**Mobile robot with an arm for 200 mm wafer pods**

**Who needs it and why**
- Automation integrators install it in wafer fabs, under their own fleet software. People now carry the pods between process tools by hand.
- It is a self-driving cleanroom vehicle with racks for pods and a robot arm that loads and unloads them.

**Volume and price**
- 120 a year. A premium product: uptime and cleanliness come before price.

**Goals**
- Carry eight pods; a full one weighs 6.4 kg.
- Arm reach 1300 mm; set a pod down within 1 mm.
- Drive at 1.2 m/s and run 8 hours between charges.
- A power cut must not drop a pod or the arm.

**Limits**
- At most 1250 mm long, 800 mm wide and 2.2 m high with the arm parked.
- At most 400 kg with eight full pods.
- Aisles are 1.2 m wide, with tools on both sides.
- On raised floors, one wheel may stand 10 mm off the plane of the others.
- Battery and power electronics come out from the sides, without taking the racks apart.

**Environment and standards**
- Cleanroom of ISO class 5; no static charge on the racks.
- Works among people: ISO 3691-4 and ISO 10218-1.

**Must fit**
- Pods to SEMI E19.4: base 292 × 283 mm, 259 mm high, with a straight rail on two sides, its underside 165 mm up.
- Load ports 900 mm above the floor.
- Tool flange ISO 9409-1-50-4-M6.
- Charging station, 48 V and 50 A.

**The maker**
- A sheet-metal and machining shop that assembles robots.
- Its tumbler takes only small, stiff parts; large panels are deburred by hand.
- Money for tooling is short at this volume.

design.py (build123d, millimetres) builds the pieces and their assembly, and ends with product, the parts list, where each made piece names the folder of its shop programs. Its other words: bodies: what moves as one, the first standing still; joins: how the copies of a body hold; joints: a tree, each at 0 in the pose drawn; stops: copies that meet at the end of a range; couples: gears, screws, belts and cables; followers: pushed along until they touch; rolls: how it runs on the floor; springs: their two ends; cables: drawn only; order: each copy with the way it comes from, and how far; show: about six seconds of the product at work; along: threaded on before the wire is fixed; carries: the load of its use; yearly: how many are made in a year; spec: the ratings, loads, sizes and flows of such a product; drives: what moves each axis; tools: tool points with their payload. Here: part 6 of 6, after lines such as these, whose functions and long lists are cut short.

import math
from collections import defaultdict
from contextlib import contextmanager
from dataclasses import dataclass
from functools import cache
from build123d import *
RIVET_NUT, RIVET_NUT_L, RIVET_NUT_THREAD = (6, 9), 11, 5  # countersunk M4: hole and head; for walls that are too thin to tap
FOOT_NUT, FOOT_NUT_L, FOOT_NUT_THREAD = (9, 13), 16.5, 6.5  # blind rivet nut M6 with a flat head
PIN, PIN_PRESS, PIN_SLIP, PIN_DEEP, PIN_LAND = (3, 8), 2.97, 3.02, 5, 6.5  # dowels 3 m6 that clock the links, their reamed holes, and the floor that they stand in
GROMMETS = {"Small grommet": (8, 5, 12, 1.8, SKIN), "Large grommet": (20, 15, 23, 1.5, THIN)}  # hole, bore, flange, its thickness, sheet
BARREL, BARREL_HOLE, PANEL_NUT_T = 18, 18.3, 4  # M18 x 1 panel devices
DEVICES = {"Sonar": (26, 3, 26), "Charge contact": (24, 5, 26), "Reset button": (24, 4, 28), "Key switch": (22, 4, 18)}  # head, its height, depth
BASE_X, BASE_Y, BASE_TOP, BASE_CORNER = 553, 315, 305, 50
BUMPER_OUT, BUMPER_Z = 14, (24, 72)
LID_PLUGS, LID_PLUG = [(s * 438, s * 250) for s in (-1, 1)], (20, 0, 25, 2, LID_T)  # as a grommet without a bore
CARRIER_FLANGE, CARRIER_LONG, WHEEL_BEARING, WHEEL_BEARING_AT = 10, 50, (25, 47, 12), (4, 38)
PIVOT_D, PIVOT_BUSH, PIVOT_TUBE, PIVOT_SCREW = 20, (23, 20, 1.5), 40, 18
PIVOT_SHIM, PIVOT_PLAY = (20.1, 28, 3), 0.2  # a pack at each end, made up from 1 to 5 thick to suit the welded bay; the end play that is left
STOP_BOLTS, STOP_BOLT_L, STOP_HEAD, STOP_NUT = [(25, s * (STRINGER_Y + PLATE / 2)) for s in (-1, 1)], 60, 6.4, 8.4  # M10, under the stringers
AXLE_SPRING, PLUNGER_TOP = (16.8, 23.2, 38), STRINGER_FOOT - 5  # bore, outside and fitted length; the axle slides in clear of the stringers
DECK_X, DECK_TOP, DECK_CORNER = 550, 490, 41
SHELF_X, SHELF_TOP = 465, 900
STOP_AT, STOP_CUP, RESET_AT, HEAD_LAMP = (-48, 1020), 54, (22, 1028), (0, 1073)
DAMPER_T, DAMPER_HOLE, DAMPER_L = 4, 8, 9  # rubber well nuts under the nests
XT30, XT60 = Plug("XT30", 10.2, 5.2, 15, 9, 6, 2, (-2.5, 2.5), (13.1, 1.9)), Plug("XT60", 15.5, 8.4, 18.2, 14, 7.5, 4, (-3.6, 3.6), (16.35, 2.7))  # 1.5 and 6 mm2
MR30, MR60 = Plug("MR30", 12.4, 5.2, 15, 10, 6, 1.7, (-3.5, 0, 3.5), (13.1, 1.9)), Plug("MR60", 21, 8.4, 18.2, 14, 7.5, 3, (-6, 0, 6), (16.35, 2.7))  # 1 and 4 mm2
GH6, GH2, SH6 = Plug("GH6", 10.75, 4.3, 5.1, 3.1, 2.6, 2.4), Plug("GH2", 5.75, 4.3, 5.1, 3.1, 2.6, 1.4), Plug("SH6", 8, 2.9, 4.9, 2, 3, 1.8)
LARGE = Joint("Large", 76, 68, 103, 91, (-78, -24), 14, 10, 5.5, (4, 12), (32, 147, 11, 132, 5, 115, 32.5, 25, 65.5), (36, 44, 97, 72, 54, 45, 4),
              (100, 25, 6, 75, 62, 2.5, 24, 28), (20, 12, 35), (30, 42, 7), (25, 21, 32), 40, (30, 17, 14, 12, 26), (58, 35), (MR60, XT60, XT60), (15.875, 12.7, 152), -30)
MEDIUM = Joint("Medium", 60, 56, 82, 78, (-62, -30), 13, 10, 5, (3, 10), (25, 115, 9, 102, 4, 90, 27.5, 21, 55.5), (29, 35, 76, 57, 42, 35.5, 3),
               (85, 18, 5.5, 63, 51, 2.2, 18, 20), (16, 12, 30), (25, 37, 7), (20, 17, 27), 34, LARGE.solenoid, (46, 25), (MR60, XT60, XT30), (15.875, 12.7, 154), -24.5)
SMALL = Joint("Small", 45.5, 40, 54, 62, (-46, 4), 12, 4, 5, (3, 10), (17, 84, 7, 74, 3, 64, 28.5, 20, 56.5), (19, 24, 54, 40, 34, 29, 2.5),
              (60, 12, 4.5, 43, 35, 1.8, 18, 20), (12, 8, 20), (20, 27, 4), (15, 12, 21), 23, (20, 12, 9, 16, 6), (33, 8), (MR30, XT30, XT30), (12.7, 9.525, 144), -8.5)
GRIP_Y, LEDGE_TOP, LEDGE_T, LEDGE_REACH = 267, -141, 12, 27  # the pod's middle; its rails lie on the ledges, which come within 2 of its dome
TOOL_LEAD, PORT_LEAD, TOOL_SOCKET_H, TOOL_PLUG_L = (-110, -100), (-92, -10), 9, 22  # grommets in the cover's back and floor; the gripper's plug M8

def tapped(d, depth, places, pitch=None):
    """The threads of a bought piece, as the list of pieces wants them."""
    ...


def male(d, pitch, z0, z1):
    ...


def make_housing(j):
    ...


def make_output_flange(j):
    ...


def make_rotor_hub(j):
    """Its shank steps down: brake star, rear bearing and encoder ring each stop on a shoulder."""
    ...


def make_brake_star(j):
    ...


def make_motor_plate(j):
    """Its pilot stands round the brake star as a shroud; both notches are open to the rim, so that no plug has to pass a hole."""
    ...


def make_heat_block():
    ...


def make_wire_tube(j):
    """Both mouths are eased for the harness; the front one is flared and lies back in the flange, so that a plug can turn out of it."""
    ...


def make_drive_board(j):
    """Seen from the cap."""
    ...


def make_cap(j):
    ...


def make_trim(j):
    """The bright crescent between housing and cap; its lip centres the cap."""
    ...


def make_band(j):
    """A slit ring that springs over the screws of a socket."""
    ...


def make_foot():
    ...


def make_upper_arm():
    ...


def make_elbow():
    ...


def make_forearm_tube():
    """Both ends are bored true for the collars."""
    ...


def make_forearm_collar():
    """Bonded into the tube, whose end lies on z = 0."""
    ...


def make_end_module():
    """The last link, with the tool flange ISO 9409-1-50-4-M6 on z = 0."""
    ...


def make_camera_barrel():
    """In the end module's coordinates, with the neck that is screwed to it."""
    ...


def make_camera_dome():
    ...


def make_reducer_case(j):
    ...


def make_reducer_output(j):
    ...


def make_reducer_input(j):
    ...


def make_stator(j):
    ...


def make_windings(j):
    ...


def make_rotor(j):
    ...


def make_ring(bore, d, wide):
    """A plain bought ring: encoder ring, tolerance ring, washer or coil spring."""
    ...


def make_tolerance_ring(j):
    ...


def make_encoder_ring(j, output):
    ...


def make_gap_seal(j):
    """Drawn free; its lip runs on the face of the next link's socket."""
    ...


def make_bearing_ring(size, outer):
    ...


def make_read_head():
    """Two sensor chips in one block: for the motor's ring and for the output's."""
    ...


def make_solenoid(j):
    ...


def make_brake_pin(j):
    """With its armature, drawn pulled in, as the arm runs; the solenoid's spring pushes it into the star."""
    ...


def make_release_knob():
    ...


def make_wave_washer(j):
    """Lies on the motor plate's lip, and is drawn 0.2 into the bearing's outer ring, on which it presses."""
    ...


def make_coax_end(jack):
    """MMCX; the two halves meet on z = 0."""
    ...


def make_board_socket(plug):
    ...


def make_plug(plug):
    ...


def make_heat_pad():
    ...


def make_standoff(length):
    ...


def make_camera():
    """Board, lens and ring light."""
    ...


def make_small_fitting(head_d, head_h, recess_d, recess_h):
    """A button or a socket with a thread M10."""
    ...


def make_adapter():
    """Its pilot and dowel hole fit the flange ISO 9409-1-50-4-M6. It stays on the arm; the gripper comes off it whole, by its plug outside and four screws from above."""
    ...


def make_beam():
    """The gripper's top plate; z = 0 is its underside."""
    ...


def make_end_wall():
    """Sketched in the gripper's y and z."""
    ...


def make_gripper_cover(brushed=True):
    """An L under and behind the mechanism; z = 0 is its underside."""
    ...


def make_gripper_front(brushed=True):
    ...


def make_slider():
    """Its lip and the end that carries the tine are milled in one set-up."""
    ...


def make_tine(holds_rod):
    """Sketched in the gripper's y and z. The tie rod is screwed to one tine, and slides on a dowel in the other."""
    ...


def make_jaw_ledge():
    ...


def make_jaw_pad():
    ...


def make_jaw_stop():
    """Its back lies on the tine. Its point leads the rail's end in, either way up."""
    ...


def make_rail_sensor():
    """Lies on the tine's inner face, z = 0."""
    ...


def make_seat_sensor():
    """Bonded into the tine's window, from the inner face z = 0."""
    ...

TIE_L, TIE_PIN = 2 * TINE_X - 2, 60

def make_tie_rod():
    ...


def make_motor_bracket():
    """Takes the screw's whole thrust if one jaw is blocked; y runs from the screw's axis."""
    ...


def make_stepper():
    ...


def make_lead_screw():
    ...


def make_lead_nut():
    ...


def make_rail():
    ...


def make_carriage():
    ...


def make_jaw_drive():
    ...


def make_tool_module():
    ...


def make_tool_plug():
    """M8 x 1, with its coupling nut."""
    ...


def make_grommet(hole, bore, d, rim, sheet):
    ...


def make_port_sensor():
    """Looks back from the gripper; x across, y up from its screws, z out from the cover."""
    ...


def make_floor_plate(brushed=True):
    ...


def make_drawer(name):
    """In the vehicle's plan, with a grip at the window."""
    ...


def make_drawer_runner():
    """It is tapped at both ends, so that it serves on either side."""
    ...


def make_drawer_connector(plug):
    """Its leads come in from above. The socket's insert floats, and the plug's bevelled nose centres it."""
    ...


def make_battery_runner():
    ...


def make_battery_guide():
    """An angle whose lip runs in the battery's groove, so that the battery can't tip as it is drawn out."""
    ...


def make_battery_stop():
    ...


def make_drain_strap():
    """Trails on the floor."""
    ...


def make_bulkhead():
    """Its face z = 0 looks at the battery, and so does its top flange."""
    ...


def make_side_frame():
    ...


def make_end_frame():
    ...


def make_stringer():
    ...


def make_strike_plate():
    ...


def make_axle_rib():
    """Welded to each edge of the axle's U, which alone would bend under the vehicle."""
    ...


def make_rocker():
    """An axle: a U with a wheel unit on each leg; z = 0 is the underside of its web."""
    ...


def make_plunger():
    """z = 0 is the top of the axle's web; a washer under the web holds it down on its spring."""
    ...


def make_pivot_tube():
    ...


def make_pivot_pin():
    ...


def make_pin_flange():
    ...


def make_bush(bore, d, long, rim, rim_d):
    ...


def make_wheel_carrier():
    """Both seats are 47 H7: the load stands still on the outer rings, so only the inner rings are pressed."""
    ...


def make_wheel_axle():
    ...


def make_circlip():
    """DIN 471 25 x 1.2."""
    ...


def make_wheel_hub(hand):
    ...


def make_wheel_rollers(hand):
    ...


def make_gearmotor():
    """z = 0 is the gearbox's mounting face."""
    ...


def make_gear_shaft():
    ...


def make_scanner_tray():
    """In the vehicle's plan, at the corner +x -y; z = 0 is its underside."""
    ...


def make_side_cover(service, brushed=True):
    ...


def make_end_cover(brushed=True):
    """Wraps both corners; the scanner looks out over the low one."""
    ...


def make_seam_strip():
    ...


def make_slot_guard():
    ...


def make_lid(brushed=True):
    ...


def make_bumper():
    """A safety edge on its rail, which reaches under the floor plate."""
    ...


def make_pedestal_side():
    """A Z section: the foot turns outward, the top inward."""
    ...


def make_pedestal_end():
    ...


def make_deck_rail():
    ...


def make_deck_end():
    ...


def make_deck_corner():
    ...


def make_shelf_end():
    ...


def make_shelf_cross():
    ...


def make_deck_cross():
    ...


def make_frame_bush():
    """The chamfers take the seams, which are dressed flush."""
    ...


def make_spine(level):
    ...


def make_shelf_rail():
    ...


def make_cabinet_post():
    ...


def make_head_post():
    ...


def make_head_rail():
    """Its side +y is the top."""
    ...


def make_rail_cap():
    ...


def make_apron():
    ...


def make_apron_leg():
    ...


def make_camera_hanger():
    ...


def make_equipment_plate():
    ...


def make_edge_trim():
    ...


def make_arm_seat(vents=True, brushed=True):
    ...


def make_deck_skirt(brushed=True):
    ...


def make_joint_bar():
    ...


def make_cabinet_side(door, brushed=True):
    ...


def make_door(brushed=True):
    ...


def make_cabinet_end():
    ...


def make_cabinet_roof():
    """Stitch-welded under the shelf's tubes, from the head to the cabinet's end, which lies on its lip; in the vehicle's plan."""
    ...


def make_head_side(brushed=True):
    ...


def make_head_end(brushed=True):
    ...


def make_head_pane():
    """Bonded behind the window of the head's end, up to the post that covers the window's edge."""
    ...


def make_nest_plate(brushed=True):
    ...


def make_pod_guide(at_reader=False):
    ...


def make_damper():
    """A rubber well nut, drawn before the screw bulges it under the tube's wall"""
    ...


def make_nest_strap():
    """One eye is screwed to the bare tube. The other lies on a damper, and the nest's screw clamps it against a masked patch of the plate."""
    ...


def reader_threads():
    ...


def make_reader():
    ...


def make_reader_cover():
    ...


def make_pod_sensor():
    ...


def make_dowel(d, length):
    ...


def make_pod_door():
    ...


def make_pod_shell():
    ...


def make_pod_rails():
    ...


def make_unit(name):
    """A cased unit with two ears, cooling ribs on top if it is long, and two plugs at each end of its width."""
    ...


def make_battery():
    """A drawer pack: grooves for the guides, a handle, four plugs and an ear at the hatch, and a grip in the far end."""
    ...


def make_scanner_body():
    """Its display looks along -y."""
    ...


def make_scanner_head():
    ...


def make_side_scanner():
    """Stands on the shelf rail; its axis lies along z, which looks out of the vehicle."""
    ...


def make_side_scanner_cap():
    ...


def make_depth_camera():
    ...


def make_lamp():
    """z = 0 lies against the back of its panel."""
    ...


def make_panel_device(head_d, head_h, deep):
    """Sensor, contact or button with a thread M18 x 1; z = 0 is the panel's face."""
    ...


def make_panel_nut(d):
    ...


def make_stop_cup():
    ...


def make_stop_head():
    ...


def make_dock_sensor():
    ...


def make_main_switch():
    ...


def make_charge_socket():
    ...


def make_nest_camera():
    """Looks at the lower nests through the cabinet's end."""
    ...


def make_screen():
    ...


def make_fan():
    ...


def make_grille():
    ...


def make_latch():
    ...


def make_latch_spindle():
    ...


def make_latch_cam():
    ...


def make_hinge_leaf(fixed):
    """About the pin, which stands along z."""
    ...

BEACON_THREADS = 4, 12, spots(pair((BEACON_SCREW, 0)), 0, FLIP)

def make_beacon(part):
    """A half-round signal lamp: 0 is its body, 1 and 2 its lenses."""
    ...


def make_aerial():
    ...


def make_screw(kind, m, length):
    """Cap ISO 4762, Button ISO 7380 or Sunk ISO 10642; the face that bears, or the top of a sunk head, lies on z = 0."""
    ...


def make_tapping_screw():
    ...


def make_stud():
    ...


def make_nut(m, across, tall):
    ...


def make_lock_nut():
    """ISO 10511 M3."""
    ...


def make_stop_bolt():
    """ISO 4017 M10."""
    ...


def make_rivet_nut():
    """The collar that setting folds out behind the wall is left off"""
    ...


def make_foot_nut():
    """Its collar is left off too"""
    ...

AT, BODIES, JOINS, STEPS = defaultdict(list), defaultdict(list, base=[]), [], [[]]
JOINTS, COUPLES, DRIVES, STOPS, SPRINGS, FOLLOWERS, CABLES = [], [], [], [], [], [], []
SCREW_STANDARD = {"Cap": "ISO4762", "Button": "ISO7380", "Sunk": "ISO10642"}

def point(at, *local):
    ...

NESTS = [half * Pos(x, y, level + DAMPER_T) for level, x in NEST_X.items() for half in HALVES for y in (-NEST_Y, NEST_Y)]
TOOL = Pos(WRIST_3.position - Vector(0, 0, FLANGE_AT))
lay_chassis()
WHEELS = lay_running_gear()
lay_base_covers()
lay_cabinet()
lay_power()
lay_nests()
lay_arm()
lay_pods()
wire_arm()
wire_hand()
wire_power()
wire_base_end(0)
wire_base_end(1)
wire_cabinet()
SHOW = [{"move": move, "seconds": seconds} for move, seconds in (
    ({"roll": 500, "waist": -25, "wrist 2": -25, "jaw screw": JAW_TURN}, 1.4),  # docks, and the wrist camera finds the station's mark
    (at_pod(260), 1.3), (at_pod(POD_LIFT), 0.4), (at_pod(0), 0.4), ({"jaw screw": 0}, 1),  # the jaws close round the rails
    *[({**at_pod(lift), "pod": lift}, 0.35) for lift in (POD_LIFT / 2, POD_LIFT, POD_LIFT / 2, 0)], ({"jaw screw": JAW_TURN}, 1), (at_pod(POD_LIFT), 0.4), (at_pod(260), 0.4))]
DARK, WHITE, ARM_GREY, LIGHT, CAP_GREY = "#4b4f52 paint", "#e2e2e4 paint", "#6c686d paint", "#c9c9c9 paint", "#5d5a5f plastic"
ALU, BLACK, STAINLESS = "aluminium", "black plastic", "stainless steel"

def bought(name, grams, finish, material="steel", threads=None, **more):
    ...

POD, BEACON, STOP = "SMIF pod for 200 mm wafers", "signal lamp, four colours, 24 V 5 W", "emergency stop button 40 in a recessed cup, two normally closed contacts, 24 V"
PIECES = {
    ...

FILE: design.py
    "Beacon": bought(BEACON, 220, LIGHT, "ABS", tapped(*BEACON_THREADS)), "Blue lens": bought(BEACON, 40, "#5b8cff plastic", "PC"), "Amber lens": bought(BEACON, 40, "#ff9440 plastic", "PC"),
    "Aerial": bought("aerial 2.4 and 5 GHz, thread M10", 25, BLACK, "ABS", male(10, 1.5, 0, -10)),
    "Tag reader": bought("pod tag reader 134 kHz, ferrite-backed for mounting on metal, 24 V 1 W", 90, "#77787a plastic", "PBT", sum((tapped(*t) for t in reader_threads()), [])), "Pod sensor": bought("proximity sensor for a seated pod, 24 V", 15, BLACK, "PBT"),
    "Pod door": bought(POD, 700, "#45464a plastic", "PC", prop=True), "Pod shell": bought(POD, 950, "clear", "PC", prop=True), "Pod rails": bought(POD, 150, BLACK, "PC", prop=True),
    "Rivet nut": bought("blind rivet nut M4, countersunk head, sheet 1.5-3.5, stainless", 1.4, STAINLESS, STAINLESS, tapped(4, RIVET_NUT_THREAD, [Pos(0, 0, RIVET_NUT_THREAD - RIVET_NUT_L)])),
    "Foot nut": bought("blind rivet nut M6, flat head, sheet 3-5.5, steel", 4.7, "zinc steel", threads=tapped(6, FOOT_NUT_THREAD, [Pos(0, 0, FOOT_NUT_THREAD - FOOT_NUT_L)])),
    "Nest damper": bought("rubber well nut M4 with a brass thread, flange 14 x 4, hole 8", 2, "black rubber", "rubber EPDM", tapped(4, 5.5, [Pos(0, 0, 5.5 - DAMPER_L)])),
    "Weld nut": bought("hexagon weld nut DIN 929 M10", 10, "steel", threads=tapped(10, 8, [Pos(0, 0, 8)])),
    "Stop bolt": {"bought": f"ISO4017 M10x{STOP_BOLT_L}"}, "Nut M10": {"bought": "ISO4032 M10"}, "Lock nut M3": {"bought": "ISO10511 M3"},
    "Dowel": {"bought": "ISO2338 6x20"}, "Clocking pin": {"bought": f"ISO2338 {PIN[0]}x{PIN[1]}"}, "Tie pin": {"bought": f"ISO2338 6x{TIE_PIN}"}, "Stud": {"bought": "STUD M3x10"}, "Tapping screw": {"bought": "TAPPING 2.9x9.5"},
    **{name: {"bought": f"{SCREW_STANDARD[name.split()[0]]} {name.split()[2]}"} for name in AT if " screw M" in name}}

if __name__ == "__main__":
    assembly = Compound(children=[
        *[at * make_floor_plate() for at in AT["Floor plate"]],  # Floor plate
        *[at * make_bulkhead() for at in AT["Bulkhead"]],  # Bulkhead
        *[at * make_side_frame() for at in AT["Side frame"]],  # Side frame
        *[at * make_end_frame() for at in AT["End frame"]],  # End frame
        *[at * make_stringer() for at in AT["Stringer"]],  # Stringer
        *[at * make_drawer_runner() for at in AT["Drawer runner"]],  # Drawer runner
        *[at * make_battery_runner() for at in AT["Battery runner"]],  # Battery runner
        *[at * make_battery_guide() for at in AT["Battery guide"]],  # Battery guide
        *[at * make_battery_stop() for at in AT["Battery stop"]],  # Battery stop
        *[at * make_foot_nut() for at in AT["Foot nut"]],  # Foot nut
        *[at * make_rivet_nut() for at in AT["Rivet nut"]],  # Rivet nut
        *[at * make_drain_strap() for at in AT["Drain strap"]],  # Drain strap
        *[at * make_rocker() for at in AT["Axle beam"]],  # Axle beam
        *[at * make_axle_rib() for at in AT["Axle rib"]],  # Axle rib
        *[at * make_nut(10, 17, 8) for at in AT["Weld nut"]],  # Weld nut
        *[at * make_stop_bolt() for at in AT["Stop bolt"]],  # Stop bolt
        *[at * make_nut(10, 16, STOP_NUT) for at in AT["Nut M10"]],  # Nut M10
        *[at * make_pivot_tube() for at in AT["Pivot tube"]],  # Pivot tube
        *[at * make_bush(PIVOT_D, *PIVOT_BUSH, 30) for at in AT["Pivot bush"]],  # Pivot bush
        *[at * make_ring(*PIVOT_SHIM) for at in AT["Pivot shims"]],  # Pivot shims
        *[at * make_gearmotor() for at in AT["Wheel gearmotor"]],  # Wheel gearmotor
        *[at * make_gear_shaft() for at in AT["Gearmotor shaft"]],  # Gearmotor shaft
        *[at * make_wheel_carrier() for at in AT["Wheel carrier"]],  # Wheel carrier
        *[at * make_bearing_ring(WHEEL_BEARING, True) for at in AT["Bearing 25x47 outer ring"]],  # Bearing 25x47 outer ring
        *[at * make_bearing_ring(WHEEL_BEARING, False) for at in AT["Bearing 25x47 inner ring"]],  # Bearing 25x47 inner ring
        *[at * make_wheel_axle() for at in AT["Wheel axle"]],  # Wheel axle
        *[at * make_circlip() for at in AT["Circlip"]],  # Circlip
        *[at * make_pivot_pin() for at in AT["Pivot pin"]],  # Pivot pin
        *[at * make_pin_flange() for at in AT["Pin flange"]],  # Pin flange
        *[at * make_scanner_tray() for at in AT["Scanner tray"]],  # Scanner tray
        *[at * make_scanner_body() for at in AT["Scanner body"]],  # Scanner body
        *[at * make_scanner_head() for at in AT["Scanner head"]],  # Scanner head
        *[at * make_wheel_hub(1) for at in AT["Left-hand wheel hub"]],  # Left-hand wheel hub
        *[at * make_wheel_rollers(1) for at in AT["Left-hand rollers"]],  # Left-hand rollers
        *[at * make_wheel_hub(-1) for at in AT["Right-hand wheel hub"]],  # Right-hand wheel hub
        *[at * make_wheel_rollers(-1) for at in AT["Right-hand rollers"]],  # Right-hand rollers
        *[at * make_ring(*AXLE_SPRING) for at in AT["Axle spring"]],  # Axle spring
        *[at * make_plunger() for at in AT["Spring plunger"]],  # Spring plunger
        *[at * make_ring(6.4, 18, 1.6) for at in AT["Plunger washer"]],  # Plunger washer
        *[at * make_strike_plate() for at in AT["Strike plate"]],  # Strike plate
        *[at * make_ring(5.3, 10, 1) for at in AT["Washer M5"]],  # Washer M5
        *[at * make_main_switch() for at in AT["Main switch"]],  # Main switch
        *[at * make_charge_socket() for at in AT["Charge socket"]],  # Charge socket
        *[at * make_drawer_connector(False) for at in AT["Drawer socket"]],  # Drawer socket
        *[at * make_end_cover() for at in AT["End cover"]],  # End cover
        *[at * make_slot_guard() for at in AT["Slot guard"]],  # Slot guard
        *[at * make_seam_strip() for at in AT["Seam strip"]],  # Seam strip
        *[at * make_panel_device(*DEVICES["Sonar"]) for at in AT["Sonar"]],  # Sonar
        *[at * make_panel_nut(BARREL) for at in AT["Panel nut"]],  # Panel nut
        *[at * make_lamp() for at in AT["Amber lamp"]],  # Amber lamp
        *[at * make_panel_device(*DEVICES["Charge contact"]) for at in AT["Charge contact"]],  # Charge contact
        *[at * make_dock_sensor() for at in AT["Dock sensor"]],  # Dock sensor
        *[at * make_bumper() for at in AT["Bumper"]],  # Bumper
        *[at * make_lid() for at in AT["Base lid"]],  # Base lid
        *[at * make_grommet(*LID_PLUG) for at in AT["Lid plug"]],  # Lid plug
        *[at * make_deck_rail() for at in AT["Deck rail"]],  # Deck rail
        *[at * make_deck_cross() for at in AT["Deck cross tube"]],  # Deck cross tube
        *[at * make_frame_bush() for at in AT["Frame bush"]],  # Frame bush
        *[at * make_deck_corner() for at in AT["Deck corner"]],  # Deck corner
        *[at * make_deck_end() for at in AT["Deck end"]],  # Deck end
        *[at * make_spine(DECK_TOP) for at in AT["Deck spine"]],  # Deck spine
        *[at * make_apron() for at in AT["Apron"]],  # Apron

        *[at * make_apron_leg() for at in AT["Apron leg"]],  # Apron leg
        *[at * make_camera_hanger() for at in AT["Camera hanger"]],  # Camera hanger
        *[at * make_cabinet_post() for at in AT["Cabinet post"]],  # Cabinet post
        *[at * make_shelf_rail() for at in AT["Shelf rail"]],  # Shelf rail
        *[at * make_shelf_cross() for at in AT["Shelf cross tube"]],  # Shelf cross tube
        *[at * make_shelf_end() for at in AT["Shelf end"]],  # Shelf end
        *[at * make_spine(SHELF_TOP) for at in AT["Shelf spine"]],  # Shelf spine
        *[at * make_cabinet_roof() for at in AT["Cabinet roof"]],  # Cabinet roof
        *[at * make_head_post() for at in AT["Head post"]],  # Head post
        *[at * make_head_rail() for at in AT["Head rail"]],  # Head rail
        *[at * make_rail_cap() for at in AT["Rail cap"]],  # Rail cap
        *[at * make_pedestal_side() for at in AT["Pedestal side"]],  # Pedestal side
        *[at * make_pedestal_end() for at in AT["Pedestal end"]],  # Pedestal end
        *[at * make_grommet(*GROMMETS["Large grommet"]) for at in AT["Large grommet"]],  # Large grommet
        *[at * make_arm_seat() for at in AT["Arm seat"]],  # Arm seat
        *[at * make_aerial() for at in AT["Aerial"]],  # Aerial
        *[at * make_beacon(0) for at in AT["Beacon"]],  # Beacon
        *[at * make_beacon(1) for at in AT["Blue lens"]],  # Blue lens
        *[at * make_beacon(2) for at in AT["Amber lens"]],  # Amber lens
        *[at * make_side_scanner() for at in AT["Side scanner"]],  # Side scanner
        *[at * make_side_scanner_cap() for at in AT["Side scanner cap"]],  # Side scanner cap
        *[at * make_depth_camera() for at in AT["Depth camera"]],  # Depth camera
        *[at * make_door() for at in AT["Door"]],  # Door
        *[at * make_hinge_leaf(True) for at in AT["Hinge frame leaf"]],  # Hinge frame leaf
        *[at * make_hinge_leaf(False) for at in AT["Hinge door leaf"]],  # Hinge door leaf
        *[at * make_stud() for at in AT["Stud"]],  # Stud
        *[at * make_latch() for at in AT["Latch"]],  # Latch
        *[at * make_latch_spindle() for at in AT["Latch spindle"]],  # Latch spindle
        *[at * make_latch_cam() for at in AT["Latch cam"]],  # Latch cam
        *[at * make_screen() for at in AT["Screen"]],  # Screen
        *[at * make_lock_nut() for at in AT["Lock nut M3"]],  # Lock nut M3
        *[at * make_grille() for at in AT["Grille"]],  # Grille
        *[at * make_fan() for at in AT["Fan"]],  # Fan
        *[at * make_equipment_plate() for at in AT["Equipment plate"]],  # Equipment plate
        *[at * make_edge_trim() for at in AT["Edge trim"]],  # Edge trim
        *[at * make_unit("Arm controller") for at in AT["Arm controller"]],  # Arm controller
        *[at * make_unit("Computer") for at in AT["Computer"]],  # Computer
        *[at * make_unit("Safety controller") for at in AT["Safety controller"]],  # Safety controller
        *[at * make_unit("Network switch") for at in AT["Network switch"]],  # Network switch
        *[at * make_unit("Buffer battery") for at in AT["Buffer battery"]],  # Buffer battery
        *[at * make_deck_skirt() for at in AT["Deck skirt"]],  # Deck skirt
        *[at * make_joint_bar() for at in AT["Joint bar"]],  # Joint bar
        *[at * make_cabinet_side(True) for at in AT["Door side panel"]],  # Door side panel
        *[at * make_cabinet_end() for at in AT["Cabinet end"]],  # Cabinet end
        *[at * make_nest_camera() for at in AT["Nest camera"]],  # Nest camera
        *[at * make_head_side() for at in AT["Head side"]],  # Head side
        *[at * make_stop_cup() for at in AT["Stop button cup"]],  # Stop button cup
        *[at * make_stop_head() for at in AT["Stop button"]],  # Stop button
        *[at * make_panel_nut(STOP_CUP) for at in AT["Stop button nut"]],  # Stop button nut
        *[at * make_panel_device(*DEVICES["Reset button"]) for at in AT["Reset button"]],  # Reset button
        *[at * make_panel_device(*DEVICES["Key switch"]) for at in AT["Key switch"]],  # Key switch
        *[at * make_head_end() for at in AT["Head end"]],  # Head end
        *[at * make_head_pane() for at in AT["Head pane"]],  # Head pane
        *[at * make_cabinet_side(False) for at in AT["Vent side panel"]],  # Vent side panel
        *[at * make_drawer("Charge drawer") for at in AT["Charge drawer"]],  # Charge drawer
        *[at * make_drawer_connector(True) for at in AT["Drawer plug"]],  # Drawer plug
        *[at * make_unit("Wheel drive") for at in AT["Wheel drive"]],  # Wheel drive
        *[at * make_unit("Converter") for at in AT["Converter"]],  # Converter
        *[at * make_unit("Charge contactor") for at in AT["Charge contactor"]],  # Charge contactor
        *[at * make_unit("Precharge unit") for at in AT["Precharge unit"]],  # Precharge unit
        *[at * make_drawer("Power drawer") for at in AT["Power drawer"]],  # Power drawer
        *[at * make_unit("Fuse box") for at in AT["Fuse box"]],  # Fuse box
        *[at * make_unit("Main fuse") for at in AT["Main fuse"]],  # Main fuse
        *[at * make_unit("Charge fuse") for at in AT["Charge fuse"]],  # Charge fuse
        *[at * make_unit("Contactor") for at in AT["Contactor"]],  # Contactor
        *[at * make_battery() for at in AT["Battery"]],  # Battery
        *[at * make_side_cover(True) for at in AT["Service cover"]],  # Service cover
        *[at * make_side_cover(False) for at in AT["Side cover"]],  # Side cover
        *[at * make_damper() for at in AT["Nest damper"]],  # Nest damper
        *[at * make_nest_strap() for at in AT["Nest strap"]],  # Nest strap
        *[at * make_nest_plate() for at in AT["Nest plate"]],  # Nest plate
        *[at * make_dowel(6, 20) for at in AT["Dowel"]],  # Dowel
        *[at * make_pod_guide() for at in AT["Pod guide"]],  # Pod guide
        *[at * make_pod_guide(True) for at in AT["Reader guide"]],  # Reader guide
        *[at * make_reader() for at in AT["Tag reader"]],  # Tag reader
        *[at * make_reader_cover() for at in AT["Reader cover"]],  # Reader cover
        *[at * make_pod_sensor() for at in AT["Pod sensor"]],  # Pod sensor
        *[at * make_foot() for at in AT["Arm foot"]],  # Arm foot
        *[at * make_dowel(*PIN) for at in AT["Clocking pin"]],  # Clocking pin
        *[at * make_housing(LARGE) for at in AT["Large housing"]],  # Large housing
        *[at * make_stator(LARGE) for at in AT["Large stator"]],  # Large stator
        *[at * make_windings(LARGE) for at in AT["Large windings"]],  # Large windings
        *[at * make_reducer_case(LARGE) for at in AT["Large reducer case"]],  # Large reducer case
        *[at * make_reducer_output(LARGE) for at in AT["Large reducer output"]],  # Large reducer output
        *[at * make_reducer_input(LARGE) for at in AT["Large reducer input"]],  # Large reducer input
        *[at * make_rotor_hub(LARGE) for at in AT["Large rotor hub"]],  # Large rotor hub
        *[at * make_bearing_ring(LARGE.tube_bearing, True) for at in AT["Bearing 25x32 outer ring"]],  # Bearing 25x32 outer ring
        *[at * make_bearing_ring(LARGE.tube_bearing, False) for at in AT["Bearing 25x32 inner ring"]],  # Bearing 25x32 inner ring
        *[at * make_rotor(LARGE) for at in AT["Large rotor"]],  # Large rotor
        *[at * make_gap_seal(LARGE) for at in AT["Large gap seal"]],  # Large gap seal
        *[at * make_tolerance_ring(LARGE) for at in AT["Tolerance ring 32"]],  # Tolerance ring 32
        *[at * make_brake_star(LARGE) for at in AT["Large brake star"]],  # Large brake star
        *[at * make_bearing_ring(LARGE.bearing, True) for at in AT["Bearing 30x42 outer ring"]],  # Bearing 30x42 outer ring
        *[at * make_bearing_ring(LARGE.bearing, False) for at in AT["Bearing 30x42 inner ring"]],  # Bearing 30x42 inner ring
        *[at * make_motor_plate(LARGE) for at in AT["Large motor plate"]],  # Large motor plate
        *[at * make_wave_washer(LARGE) for at in AT["Wave washer 42"]],  # Wave washer 42
        *[at * make_heat_block() for at in AT["Heat block"]],  # Heat block
        *[at * make_heat_pad() for at in AT["Heat pad"]],  # Heat pad
        *[at * make_output_flange(LARGE) for at in AT["Large output flange"]],  # Large output flange
        *[at * make_wire_tube(LARGE) for at in AT["Large wire tube"]],  # Large wire tube
        *[at * make_encoder_ring(LARGE, False) for at in AT["Motor encoder ring 30"]],  # Motor encoder ring 30
        *[at * make_encoder_ring(LARGE, True) for at in AT["Output encoder ring 25"]],  # Output encoder ring 25
        *[at * make_read_head() for at in AT["Encoder read head"]],  # Encoder read head
        *[at * make_solenoid(LARGE) for at in AT["Brake solenoid"]],  # Brake solenoid
        *[at * make_brake_pin(LARGE) for at in AT["Brake pin"]],  # Brake pin
        *[at * make_release_knob() for at in AT["Release knob"]],  # Release knob
        *[at * make_standoff(SMALL.standoff) for at in AT["Standoff 15"]],  # Standoff 15
        *[at * make_standoff(LARGE.standoff) for at in AT["Standoff 20"]],  # Standoff 20
        *[at * make_drive_board(LARGE) for at in AT["Large drive board"]],  # Large drive board
        *[at * make_board_socket(MR60) for at in AT["MR60 socket"]],  # MR60 socket
        *[at * make_board_socket(XT60) for at in AT["XT60 socket"]],  # XT60 socket
        *[at * make_board_socket(GH6) for at in AT["GH6 socket"]],  # GH6 socket
        *[at * make_board_socket(GH2) for at in AT["GH2 socket"]],  # GH2 socket
        *[at * make_board_socket(SH6) for at in AT["SH6 socket"]],  # SH6 socket
        *[at * make_standoff(LARGE.posts[1]) for at in AT["Standoff 35"]],  # Standoff 35
        *[at * make_band(LARGE) for at in AT["Large black band"]],  # Large black band
        *[at * make_band(LARGE) for at in AT["Large bright band"]],  # Large bright band
        *[at * make_upper_arm() for at in AT["Upper arm"]],  # Upper arm
        *[at * make_housing(MEDIUM) for at in AT["Medium housing"]],  # Medium housing
        *[at * make_stator(MEDIUM) for at in AT["Medium stator"]],  # Medium stator
        *[at * make_windings(MEDIUM) for at in AT["Medium windings"]],  # Medium windings
        *[at * make_reducer_case(MEDIUM) for at in AT["Medium reducer case"]],  # Medium reducer case
        *[at * make_reducer_output(MEDIUM) for at in AT["Medium reducer output"]],  # Medium reducer output
        *[at * make_reducer_input(MEDIUM) for at in AT["Medium reducer input"]],  # Medium reducer input
        *[at * make_rotor_hub(MEDIUM) for at in AT["Medium rotor hub"]],  # Medium rotor hub
        *[at * make_bearing_ring(MEDIUM.tube_bearing, True) for at in AT["Bearing 20x27 outer ring"]],  # Bearing 20x27 outer ring
        *[at * make_bearing_ring(MEDIUM.tube_bearing, False) for at in AT["Bearing 20x27 inner ring"]],  # Bearing 20x27 inner ring
        *[at * make_rotor(MEDIUM) for at in AT["Medium rotor"]],  # Medium rotor
        *[at * make_gap_seal(MEDIUM) for at in AT["Medium gap seal"]],  # Medium gap seal
        *[at * make_tolerance_ring(MEDIUM) for at in AT["Tolerance ring 27"]],  # Tolerance ring 27
        *[at * make_brake_star(MEDIUM) for at in AT["Brake star"]],  # Brake star
        *[at * make_bearing_ring(MEDIUM.bearing, True) for at in AT["Bearing 25x37 outer ring"]],  # Bearing 25x37 outer ring
        *[at * make_bearing_ring(MEDIUM.bearing, False) for at in AT["Bearing 25x37 inner ring"]],  # Bearing 25x37 inner ring
        *[at * make_motor_plate(MEDIUM) for at in AT["Medium motor plate"]],  # Medium motor plate
        *[at * make_wave_washer(MEDIUM) for at in AT["Wave washer 37"]],  # Wave washer 37
        *[at * make_output_flange(MEDIUM) for at in AT["Medium output flange"]],  # Medium output flange
        *[at * make_wire_tube(MEDIUM) for at in AT["Medium wire tube"]],  # Medium wire tube
        *[at * make_encoder_ring(MEDIUM, False) for at in AT["Motor encoder ring 25"]],  # Motor encoder ring 25
        *[at * make_encoder_ring(MEDIUM, True) for at in AT["Output encoder ring 20"]],  # Output encoder ring 20
        *[at * make_drive_board(MEDIUM) for at in AT["Medium drive board"]],  # Medium drive board
        *[at * make_board_socket(XT30) for at in AT["XT30 socket"]],  # XT30 socket
        *[at * make_standoff(MEDIUM.posts[1]) for at in AT["Standoff 25"]],  # Standoff 25
        *[at * make_band(MEDIUM) for at in AT["Medium black band"]],  # Medium black band
        *[at * make_elbow() for at in AT["Elbow casting"]],  # Elbow casting
        *[at * make_forearm_tube() for at in AT["Forearm tube"]],  # Forearm tube
        *[at * make_forearm_collar() for at in AT["Forearm collar"]],  # Forearm collar
        *[at * make_band(SMALL) for at in AT["Small black band"]],  # Small black band
        *[at * make_housing(SMALL) for at in AT["Small housing"]],  # Small housing
        *[at * make_stator(SMALL) for at in AT["Small stator"]],  # Small stator
        *[at * make_windings(SMALL) for at in AT["Small windings"]],  # Small windings
        *[at * make_reducer_case(SMALL) for at in AT["Small reducer case"]],  # Small reducer case
        *[at * make_reducer_output(SMALL) for at in AT["Small reducer output"]],  # Small reducer output
        *[at * make_reducer_input(SMALL) for at in AT["Small reducer input"]],  # Small reducer input
        *[at * make_rotor_hub(SMALL) for at in AT["Small rotor hub"]],  # Small rotor hub
        *[at * make_bearing_ring(SMALL.tube_bearing, True) for at in AT["Bearing 15x21 outer ring"]],  # Bearing 15x21 outer ring
        *[at * make_bearing_ring(SMALL.tube_bearing, False) for at in AT["Bearing 15x21 inner ring"]],  # Bearing 15x21 inner ring
        *[at * make_rotor(SMALL) for at in AT["Small rotor"]],  # Small rotor
        *[at * make_gap_seal(SMALL) for at in AT["Small gap seal"]],  # Small gap seal
        *[at * make_tolerance_ring(SMALL) for at in AT["Tolerance ring 22"]],  # Tolerance ring 22
        *[at * make_brake_star(SMALL) for at in AT["Small brake star"]],  # Small brake star
        *[at * make_motor_plate(SMALL) for at in AT["Small motor plate"]],  # Small motor plate
        *[at * make_wave_washer(SMALL) for at in AT["Wave washer 27"]],  # Wave washer 27
        *[at * make_output_flange(SMALL) for at in AT["Small output flange"]],  # Small output flange
        *[at * make_wire_tube(SMALL) for at in AT["Small wire tube"]],  # Small wire tube
        *[at * make_encoder_ring(SMALL, False) for at in AT["Motor encoder ring 20"]],  # Motor encoder ring 20
        *[at * make_encoder_ring(SMALL, True) for at in AT["Output encoder ring 15"]],  # Output encoder ring 15
        *[at * make_solenoid(SMALL) for at in AT["Small brake solenoid"]],  # Small brake solenoid
        *[at * make_brake_pin(SMALL) for at in AT["Small brake pin"]],  # Small brake pin
        *[at * make_drive_board(SMALL) for at in AT["Small drive board"]],  # Small drive board
        *[at * make_board_socket(MR30) for at in AT["MR30 socket"]],  # MR30 socket
        *[at * make_standoff(SMALL.posts[1]) for at in AT["Standoff 8"]],  # Standoff 8
        *[at * make_band(MEDIUM) for at in AT["Medium bright band"]],  # Medium bright band
        *[at * make_band(SMALL) for at in AT["Small bright band"]],  # Small bright band
        *[at * make_end_module() for at in AT["End module"]],  # End module
        *[at * make_tool_module() for at in AT["Tool module"]],  # Tool module
        *[at * make_small_fitting(14, 3, 9, 1) for at in AT["Free-drive button"]],  # Free-drive button
        *[at * make_small_fitting(12, TOOL_SOCKET_H, 8, 7) for at in AT["Tool socket"]],  # Tool socket
        *[at * make_tool_plug() for at in AT["Tool plug"]],  # Tool plug
        *[at * make_adapter() for at in AT["Tool adapter"]],  # Tool adapter
        *[at * make_beam() for at in AT["Gripper beam"]],  # Gripper beam
        *[at * make_rail() for at in AT["Guide rail"]],  # Guide rail
        *[at * make_carriage() for at in AT["Guide carriage"]],  # Guide carriage
        *[at * make_stepper() for at in AT["Jaw motor"]],  # Jaw motor
        *[at * make_lead_screw() for at in AT["Jaw screw"]],  # Jaw screw
        *[at * make_motor_bracket() for at in AT["Motor bracket"]],  # Motor bracket
        *[at * make_slider() for at in AT["Jaw slider"]],  # Jaw slider
        *[at * make_lead_nut() for at in AT["Right-hand lead nut"]],  # Right-hand lead nut
        *[at * make_lead_nut() for at in AT["Left-hand lead nut"]],  # Left-hand lead nut
        *[at * make_end_wall() for at in AT["Gripper end wall"]],  # Gripper end wall
        *[at * make_gripper_cover() for at in AT["Gripper cover"]],  # Gripper cover
        *[at * make_jaw_drive() for at in AT["Jaw motor driver"]],  # Jaw motor driver
        *[at * make_grommet(*GROMMETS["Small grommet"]) for at in AT["Small grommet"]],  # Small grommet
        *[at * make_port_sensor() for at in AT["Port sensor"]],  # Port sensor
        *[at * make_gripper_front() for at in AT["Gripper front"]],  # Gripper front
        *[at * make_tine(True) for at in AT["Right tine"]],  # Right tine
        *[at * make_tie_rod() for at in AT["Tie rod"]],  # Tie rod
        *[at * make_jaw_ledge() for at in AT["Jaw ledge"]],  # Jaw ledge
        *[at * make_jaw_stop() for at in AT["Jaw stop"]],  # Jaw stop
        *[at * make_jaw_pad() for at in AT["Jaw pad"]],  # Jaw pad
        *[at * make_rail_sensor() for at in AT["Rail sensor"]],  # Rail sensor
        *[at * make_seat_sensor() for at in AT["Seat sensor"]],  # Seat sensor
        *[at * make_tine(False) for at in AT["Left tine"]],  # Left tine
        *[at * make_dowel(6, TIE_PIN) for at in AT["Tie pin"]],  # Tie pin
        *[at * make_camera_barrel() for at in AT["Camera barrel"]],  # Camera barrel
        *[at * make_camera() for at in AT["Wrist camera"]],  # Wrist camera
        *[at * make_camera_dome() for at in AT["Camera dome"]],  # Camera dome
        *[at * make_tapping_screw() for at in AT["Tapping screw"]],  # Tapping screw
        *[at * make_plug(MR60) for at in AT["MR60 plug"]],  # MR60 plug
        *[at * make_plug(XT60) for at in AT["XT60 plug"]],  # XT60 plug
        *[at * make_plug(GH6) for at in AT["GH6 plug"]],  # GH6 plug
        *[at * make_plug(GH2) for at in AT["GH2 plug"]],  # GH2 plug
        *[at * make_plug(SH6) for at in AT["SH6 plug"]],  # SH6 plug
        *[at * make_coax_end(True) for at in AT["Coax jack"]],  # Coax jack
        *[at * make_coax_end(False) for at in AT["Coax plug"]],  # Coax plug
        *[at * make_cap(LARGE) for at in AT["Large cap"]],  # Large cap
        *[at * make_trim(LARGE) for at in AT["Large trim ring"]],  # Large trim ring
        *[at * make_plug(XT30) for at in AT["XT30 plug"]],  # XT30 plug
        *[at * make_cap(MEDIUM) for at in AT["Medium cap"]],  # Medium cap
        *[at * make_trim(MEDIUM) for at in AT["Medium trim ring"]],  # Medium trim ring
        *[at * make_plug(MR30) for at in AT["MR30 plug"]],  # MR30 plug
        *[at * make_cap(SMALL) for at in AT["Small cap"]],  # Small cap
        *[at * make_trim(SMALL) for at in AT["Small trim ring"]],  # Small trim ring
        *[at * make_pod_door() for at in AT["Pod door"]],  # Pod door
        *[at * make_pod_shell() for at in AT["Pod shell"]],  # Pod shell
        *[at * make_pod_rails() for at in AT["Pod rails"]],  # Pod rails
        *[at * make_screw("Button", 3, 6) for at in AT["Button screw M3x6"]],  # Button screw M3x6
        *[at * make_screw("Button", 3, 8) for at in AT["Button screw M3x8"]],  # Button screw M3x8
        *[at * make_screw("Button", 3, 10) for at in AT["Button screw M3x10"]],  # Button screw M3x10
        *[at * make_screw("Button", 3, 12) for at in AT["Button screw M3x12"]],  # Button screw M3x12
        *[at * make_screw("Button", 4, 6) for at in AT["Button screw M4x6"]],  # Button screw M4x6
        *[at * make_screw("Button", 4, 8) for at in AT["Button screw M4x8"]],  # Button screw M4x8
        *[at * make_screw("Button", 4, 12) for at in AT["Button screw M4x12"]],  # Button screw M4x12
        *[at * make_screw("Button", 4, 16) for at in AT["Button screw M4x16"]],  # Button screw M4x16
        *[at * make_screw("Button", 5, 8) for at in AT["Button screw M5x8"]],  # Button screw M5x8
        *[at * make_screw("Button", 5, 16) for at in AT["Button screw M5x16"]],  # Button screw M5x16
        *[at * make_screw("Cap", 2.5, 12) for at in AT["Cap screw M2.5x12"]],  # Cap screw M2.5x12
        *[at * make_screw("Cap", 2.5, 20) for at in AT["Cap screw M2.5x20"]],  # Cap screw M2.5x20
        *[at * make_screw("Cap", 3, 8) for at in AT["Cap screw M3x8"]],  # Cap screw M3x8
        *[at * make_screw("Cap", 3, 10) for at in AT["Cap screw M3x10"]],  # Cap screw M3x10
        *[at * make_screw("Cap", 3, 12) for at in AT["Cap screw M3x12"]],  # Cap screw M3x12
        *[at * make_screw("Cap", 3, 16) for at in AT["Cap screw M3x16"]],  # Cap screw M3x16
        *[at * make_screw("Cap", 3, 30) for at in AT["Cap screw M3x30"]],  # Cap screw M3x30
        *[at * make_screw("Cap", 3, 35) for at in AT["Cap screw M3x35"]],  # Cap screw M3x35
        *[at * make_screw("Cap", 4, 8) for at in AT["Cap screw M4x8"]],  # Cap screw M4x8
        *[at * make_screw("Cap", 4, 10) for at in AT["Cap screw M4x10"]],  # Cap screw M4x10
        *[at * make_screw("Cap", 4, 12) for at in AT["Cap screw M4x12"]],  # Cap screw M4x12
        *[at * make_screw("Cap", 4, 16) for at in AT["Cap screw M4x16"]],  # Cap screw M4x16
        *[at * make_screw("Cap", 4, 20) for at in AT["Cap screw M4x20"]],  # Cap screw M4x20
        *[at * make_screw("Cap", 4, 30) for at in AT["Cap screw M4x30"]],  # Cap screw M4x30
        *[at * make_screw("Cap", 4, 35) for at in AT["Cap screw M4x35"]],  # Cap screw M4x35
        *[at * make_screw("Cap", 5, 12) for at in AT["Cap screw M5x12"]],  # Cap screw M5x12
        *[at * make_screw("Cap", 5, 16) for at in AT["Cap screw M5x16"]],  # Cap screw M5x16
        *[at * make_screw("Cap", 5, 20) for at in AT["Cap screw M5x20"]],  # Cap screw M5x20
        *[at * make_screw("Cap", 6, 12) for at in AT["Cap screw M6x12"]],  # Cap screw M6x12
        *[at * make_screw("Cap", 6, 16) for at in AT["Cap screw M6x16"]],  # Cap screw M6x16
        *[at * make_screw("Cap", 6, 25) for at in AT["Cap screw M6x25"]],  # Cap screw M6x25
        *[at * make_screw("Cap", 10, 35) for at in AT["Cap screw M10x35"]],  # Cap screw M10x35
        *[at * make_screw("Sunk", 3, 10) for at in AT["Sunk screw M3x10"]],  # Sunk screw M3x10
        *[at * make_screw("Sunk", 3, 12) for at in AT["Sunk screw M3x12"]],  # Sunk screw M3x12
        *[at * make_screw("Sunk", 3, 16) for at in AT["Sunk screw M3x16"]],  # Sunk screw M3x16
        *[at * make_screw("Sunk", 4, 12) for at in AT["Sunk screw M4x12"]],  # Sunk screw M4x12
        *[at * make_screw("Sunk", 4, 16) for at in AT["Sunk screw M4x16"]],  # Sunk screw M4x16
        *[at * make_screw("Sunk", 4, 20) for at in AT["Sunk screw M4x20"]],  # Sunk screw M4x20
        *[at * make_screw("Sunk", 5, 16) for at in AT["Sunk screw M5x16"]],  # Sunk screw M5x16
        *[at * make_screw("Sunk", 6, 20) for at in AT["Sunk screw M6x20"]],  # Sunk screw M6x20
        *[at * make_screw("Sunk", 6, 30) for at in AT["Sunk screw M6x30"]],  # Sunk screw M6x30
    ])

product = {
    "name": "Cleanroom vehicle with a six-axis arm for wafer pods",
    "yearly": 120,
    "pieces": PIECES,
    "bodies": dict(BODIES),
    "joins": JOINS,  # "crimp": a rivet nut is upset behind its sheet; "press": a nest damper swells in its hole as its screw is tightened
    # Every screw of arm, gripper and running gear is set with medium threadlocker; no join says so
    "joints": JOINTS,
    "stops": STOPS,
    "springs": SPRINGS,
    "followers": FOLLOWERS,
    "couples": COUPLES,
    "drives": DRIVES,
    "tools": [{"on": "Gripper beam-1", "at": point(TOOL, 0, GRIP_Y, LEDGE_TOP), "payload_kg": 6.4}],  # a full pod; with the gripper the arm is rated 12 kg
    "rolls": {"along": [1, 0, 0], "wheels": WHEELS},  # each roller spins on its own pin, so the vehicle also runs sideways and turns on the spot
    "carries": [{"on": [f"Nest plate-{k + 1}" for k in range(len(NESTS))], "newtons": 500}],
    # Rails, all of safe low voltage. Frame, arm seat and foot are bonded by their screws and masked faces, each nest by its strap; the trailing strap drains them all
    #   48 V, 100 A: battery > main fuse 100 A > main switch > two contactors in series > fuse box, cables 9. The precharge unit bridges the second contactor for 0.5 s before it closes.
    #   Charge, 50 A, one cable 7 (10 mm2) a pole, to the charge fuse 63 A and the minus bar. Each inlet is dead until a two-pole contactor of its own closes: an end's while its dock sensor
    #     sees the charger; the hand socket's on the charger's own 24 V, through the pilot pins (cable 4), which make last and break first, so that it revives a flat battery too.
    #   48 V drives: fuse box > four wheel drives (fuses 20 A; 15 A, 35 A peak; cables 8) and the arm controller (fuse 50 A, cable 12).
    #   24 V, 15 A, ahead of the contactors: main switch > fuse 10 A > converter > buffer battery > arm controller and safety controller (cables 6), whose fused outputs feed the wheel drives'
    #     logic and brakes, computer, switch, sensors, lamps, screen and fan. Without 48 V the buffer shuts the computer down and sleeps; a key switch wakes it, and its 60 Wh hold all brakes off for half an hour.
    #   Arm bus, 48 V, limited and fused at 40 A (shoulder and elbow take 33 A at full torque and speed): arm controller > waist > shoulder > elbow by cores of 6 mm2 and XT60 plugs;
    #     then through a fuse of 15 A on the elbow's board > wrists 1 to 3 (5 A each) > tool module by cores of 1.5 mm2 and XT30 plugs.
    #   Arm signals, blue bundle, J6 and J7: CAN, and 24 V 2 A that stays on at every stop.
    #   On each drive board, from 48 V or 24 V, behind fuses of 1 A: 12 V for the gate drivers, 5 V for the read head, 3.3 V for the logic. Tool module: 24 V, 2 A.
    # Drivers and inputs
    #   Joint motors (22, 16.5 and 6.6 A; 32, 25.5 and 9.2 A peak): the three half bridges of the joint's board, each with a shunt and amplifier in its phase; J3, orange cores.
    #   Joint brakes: 24 V through the board's low-side switch, J4, red lead: 2 A (wrists 1.5 A) for 0.1 s, one joint after another, then pulsed down to 1 W, which the board's 12 V
    #     keeps up until the joint stands if the 24 V fails; without current the pin drops into the star.
    #   Battery: charge, current, cell voltages and temperature by CAN to the computer (green cable 5), which goes to the dock at 25%; its alarm contact, which opens before it cuts out,
    #     to the safety controller (yellow cable 4), which stops the vehicle and the charge.
    #   Motor and output encoders: one read head a joint, J5, grey lead.
    #   Wheel motors (11 A) with encoder and brake: one wheel drive each, orange hybrid cable 7. The drives are chained to the computer by the green cable 5,
    #     and to the safety controller by the yellow cable 6: 24 V, safe torque off, safe speed. They hold sideways starts and stops to 0.2 g.
    #   Jaw motor (1.5 A) and its encoder: jaw motor driver, cable 3, fed from the tool socket by the black lead 4 and its plug. Rail and seat sensors of both jaws: that driver's inputs, cables 2 and 2.5.
    #   Port sensor: jaw motor driver, cable 2.5.
    #   Wrist camera: video to the computer by the brown coax, in seven lengths that are plugged together under the caps. Its supply, the free-drive button and the tool socket: tool module, cables 2.5.
    #   Corner scanners (cables 5), side scanners (4), bumper (3), sonars, dock sensors and lamps (chained, 3 and 4), tag readers and pod sensors (2.5 and 3), reset buttons,
    #   key switches, beacon, and the coils of contactors and precharge unit (4): safety controller. Depth cameras (4), nest cameras, aerial, screen and fan (3): computer.
    # Stops, by the safety controller's two channels
    #   A scanner's field: wheels and arm ramp down and stand under power, watched by safe speed and the arm controller's safe stop input (cable 4); no brake closes, and work goes on once the field is free.
    #   Stop buttons (cables 4) and bumper, category 1: the same ramp, with the battery taking the energy; at standstill, or after 1 s, torque goes off, the brakes close and both contactors drop.
    #   A plug in the charging socket opens its two contacts (yellow cable 4): the wheels' torque stays off and their brakes shut until it is out and reset is pressed.
    #   Freeing by hand, on 24 V alone: the free-drive button, held, lifts the brake pins, and the shorted windings damp the arm; a key switch lifts the wheels' brakes.
    #     At full stretch with a full pod the shoulder's pin takes 19 N with its spring, of the 26 N that its solenoid pulls, and a wrist's 4 N of 6.
    #     With no supply at all, the arm is propped, the cap of waist, shoulder or elbow comes off, and the knob on the pin is pulled.
    "cables": CABLES,
    "order": STEPS[0],
    "show": SHOW,
    "spec": {"grams": 280000,
             "size": [2 * (BASE_X + BUMPER_OUT), None, None], "volts": 48, "watts": 350, "run_hours": 8},
}
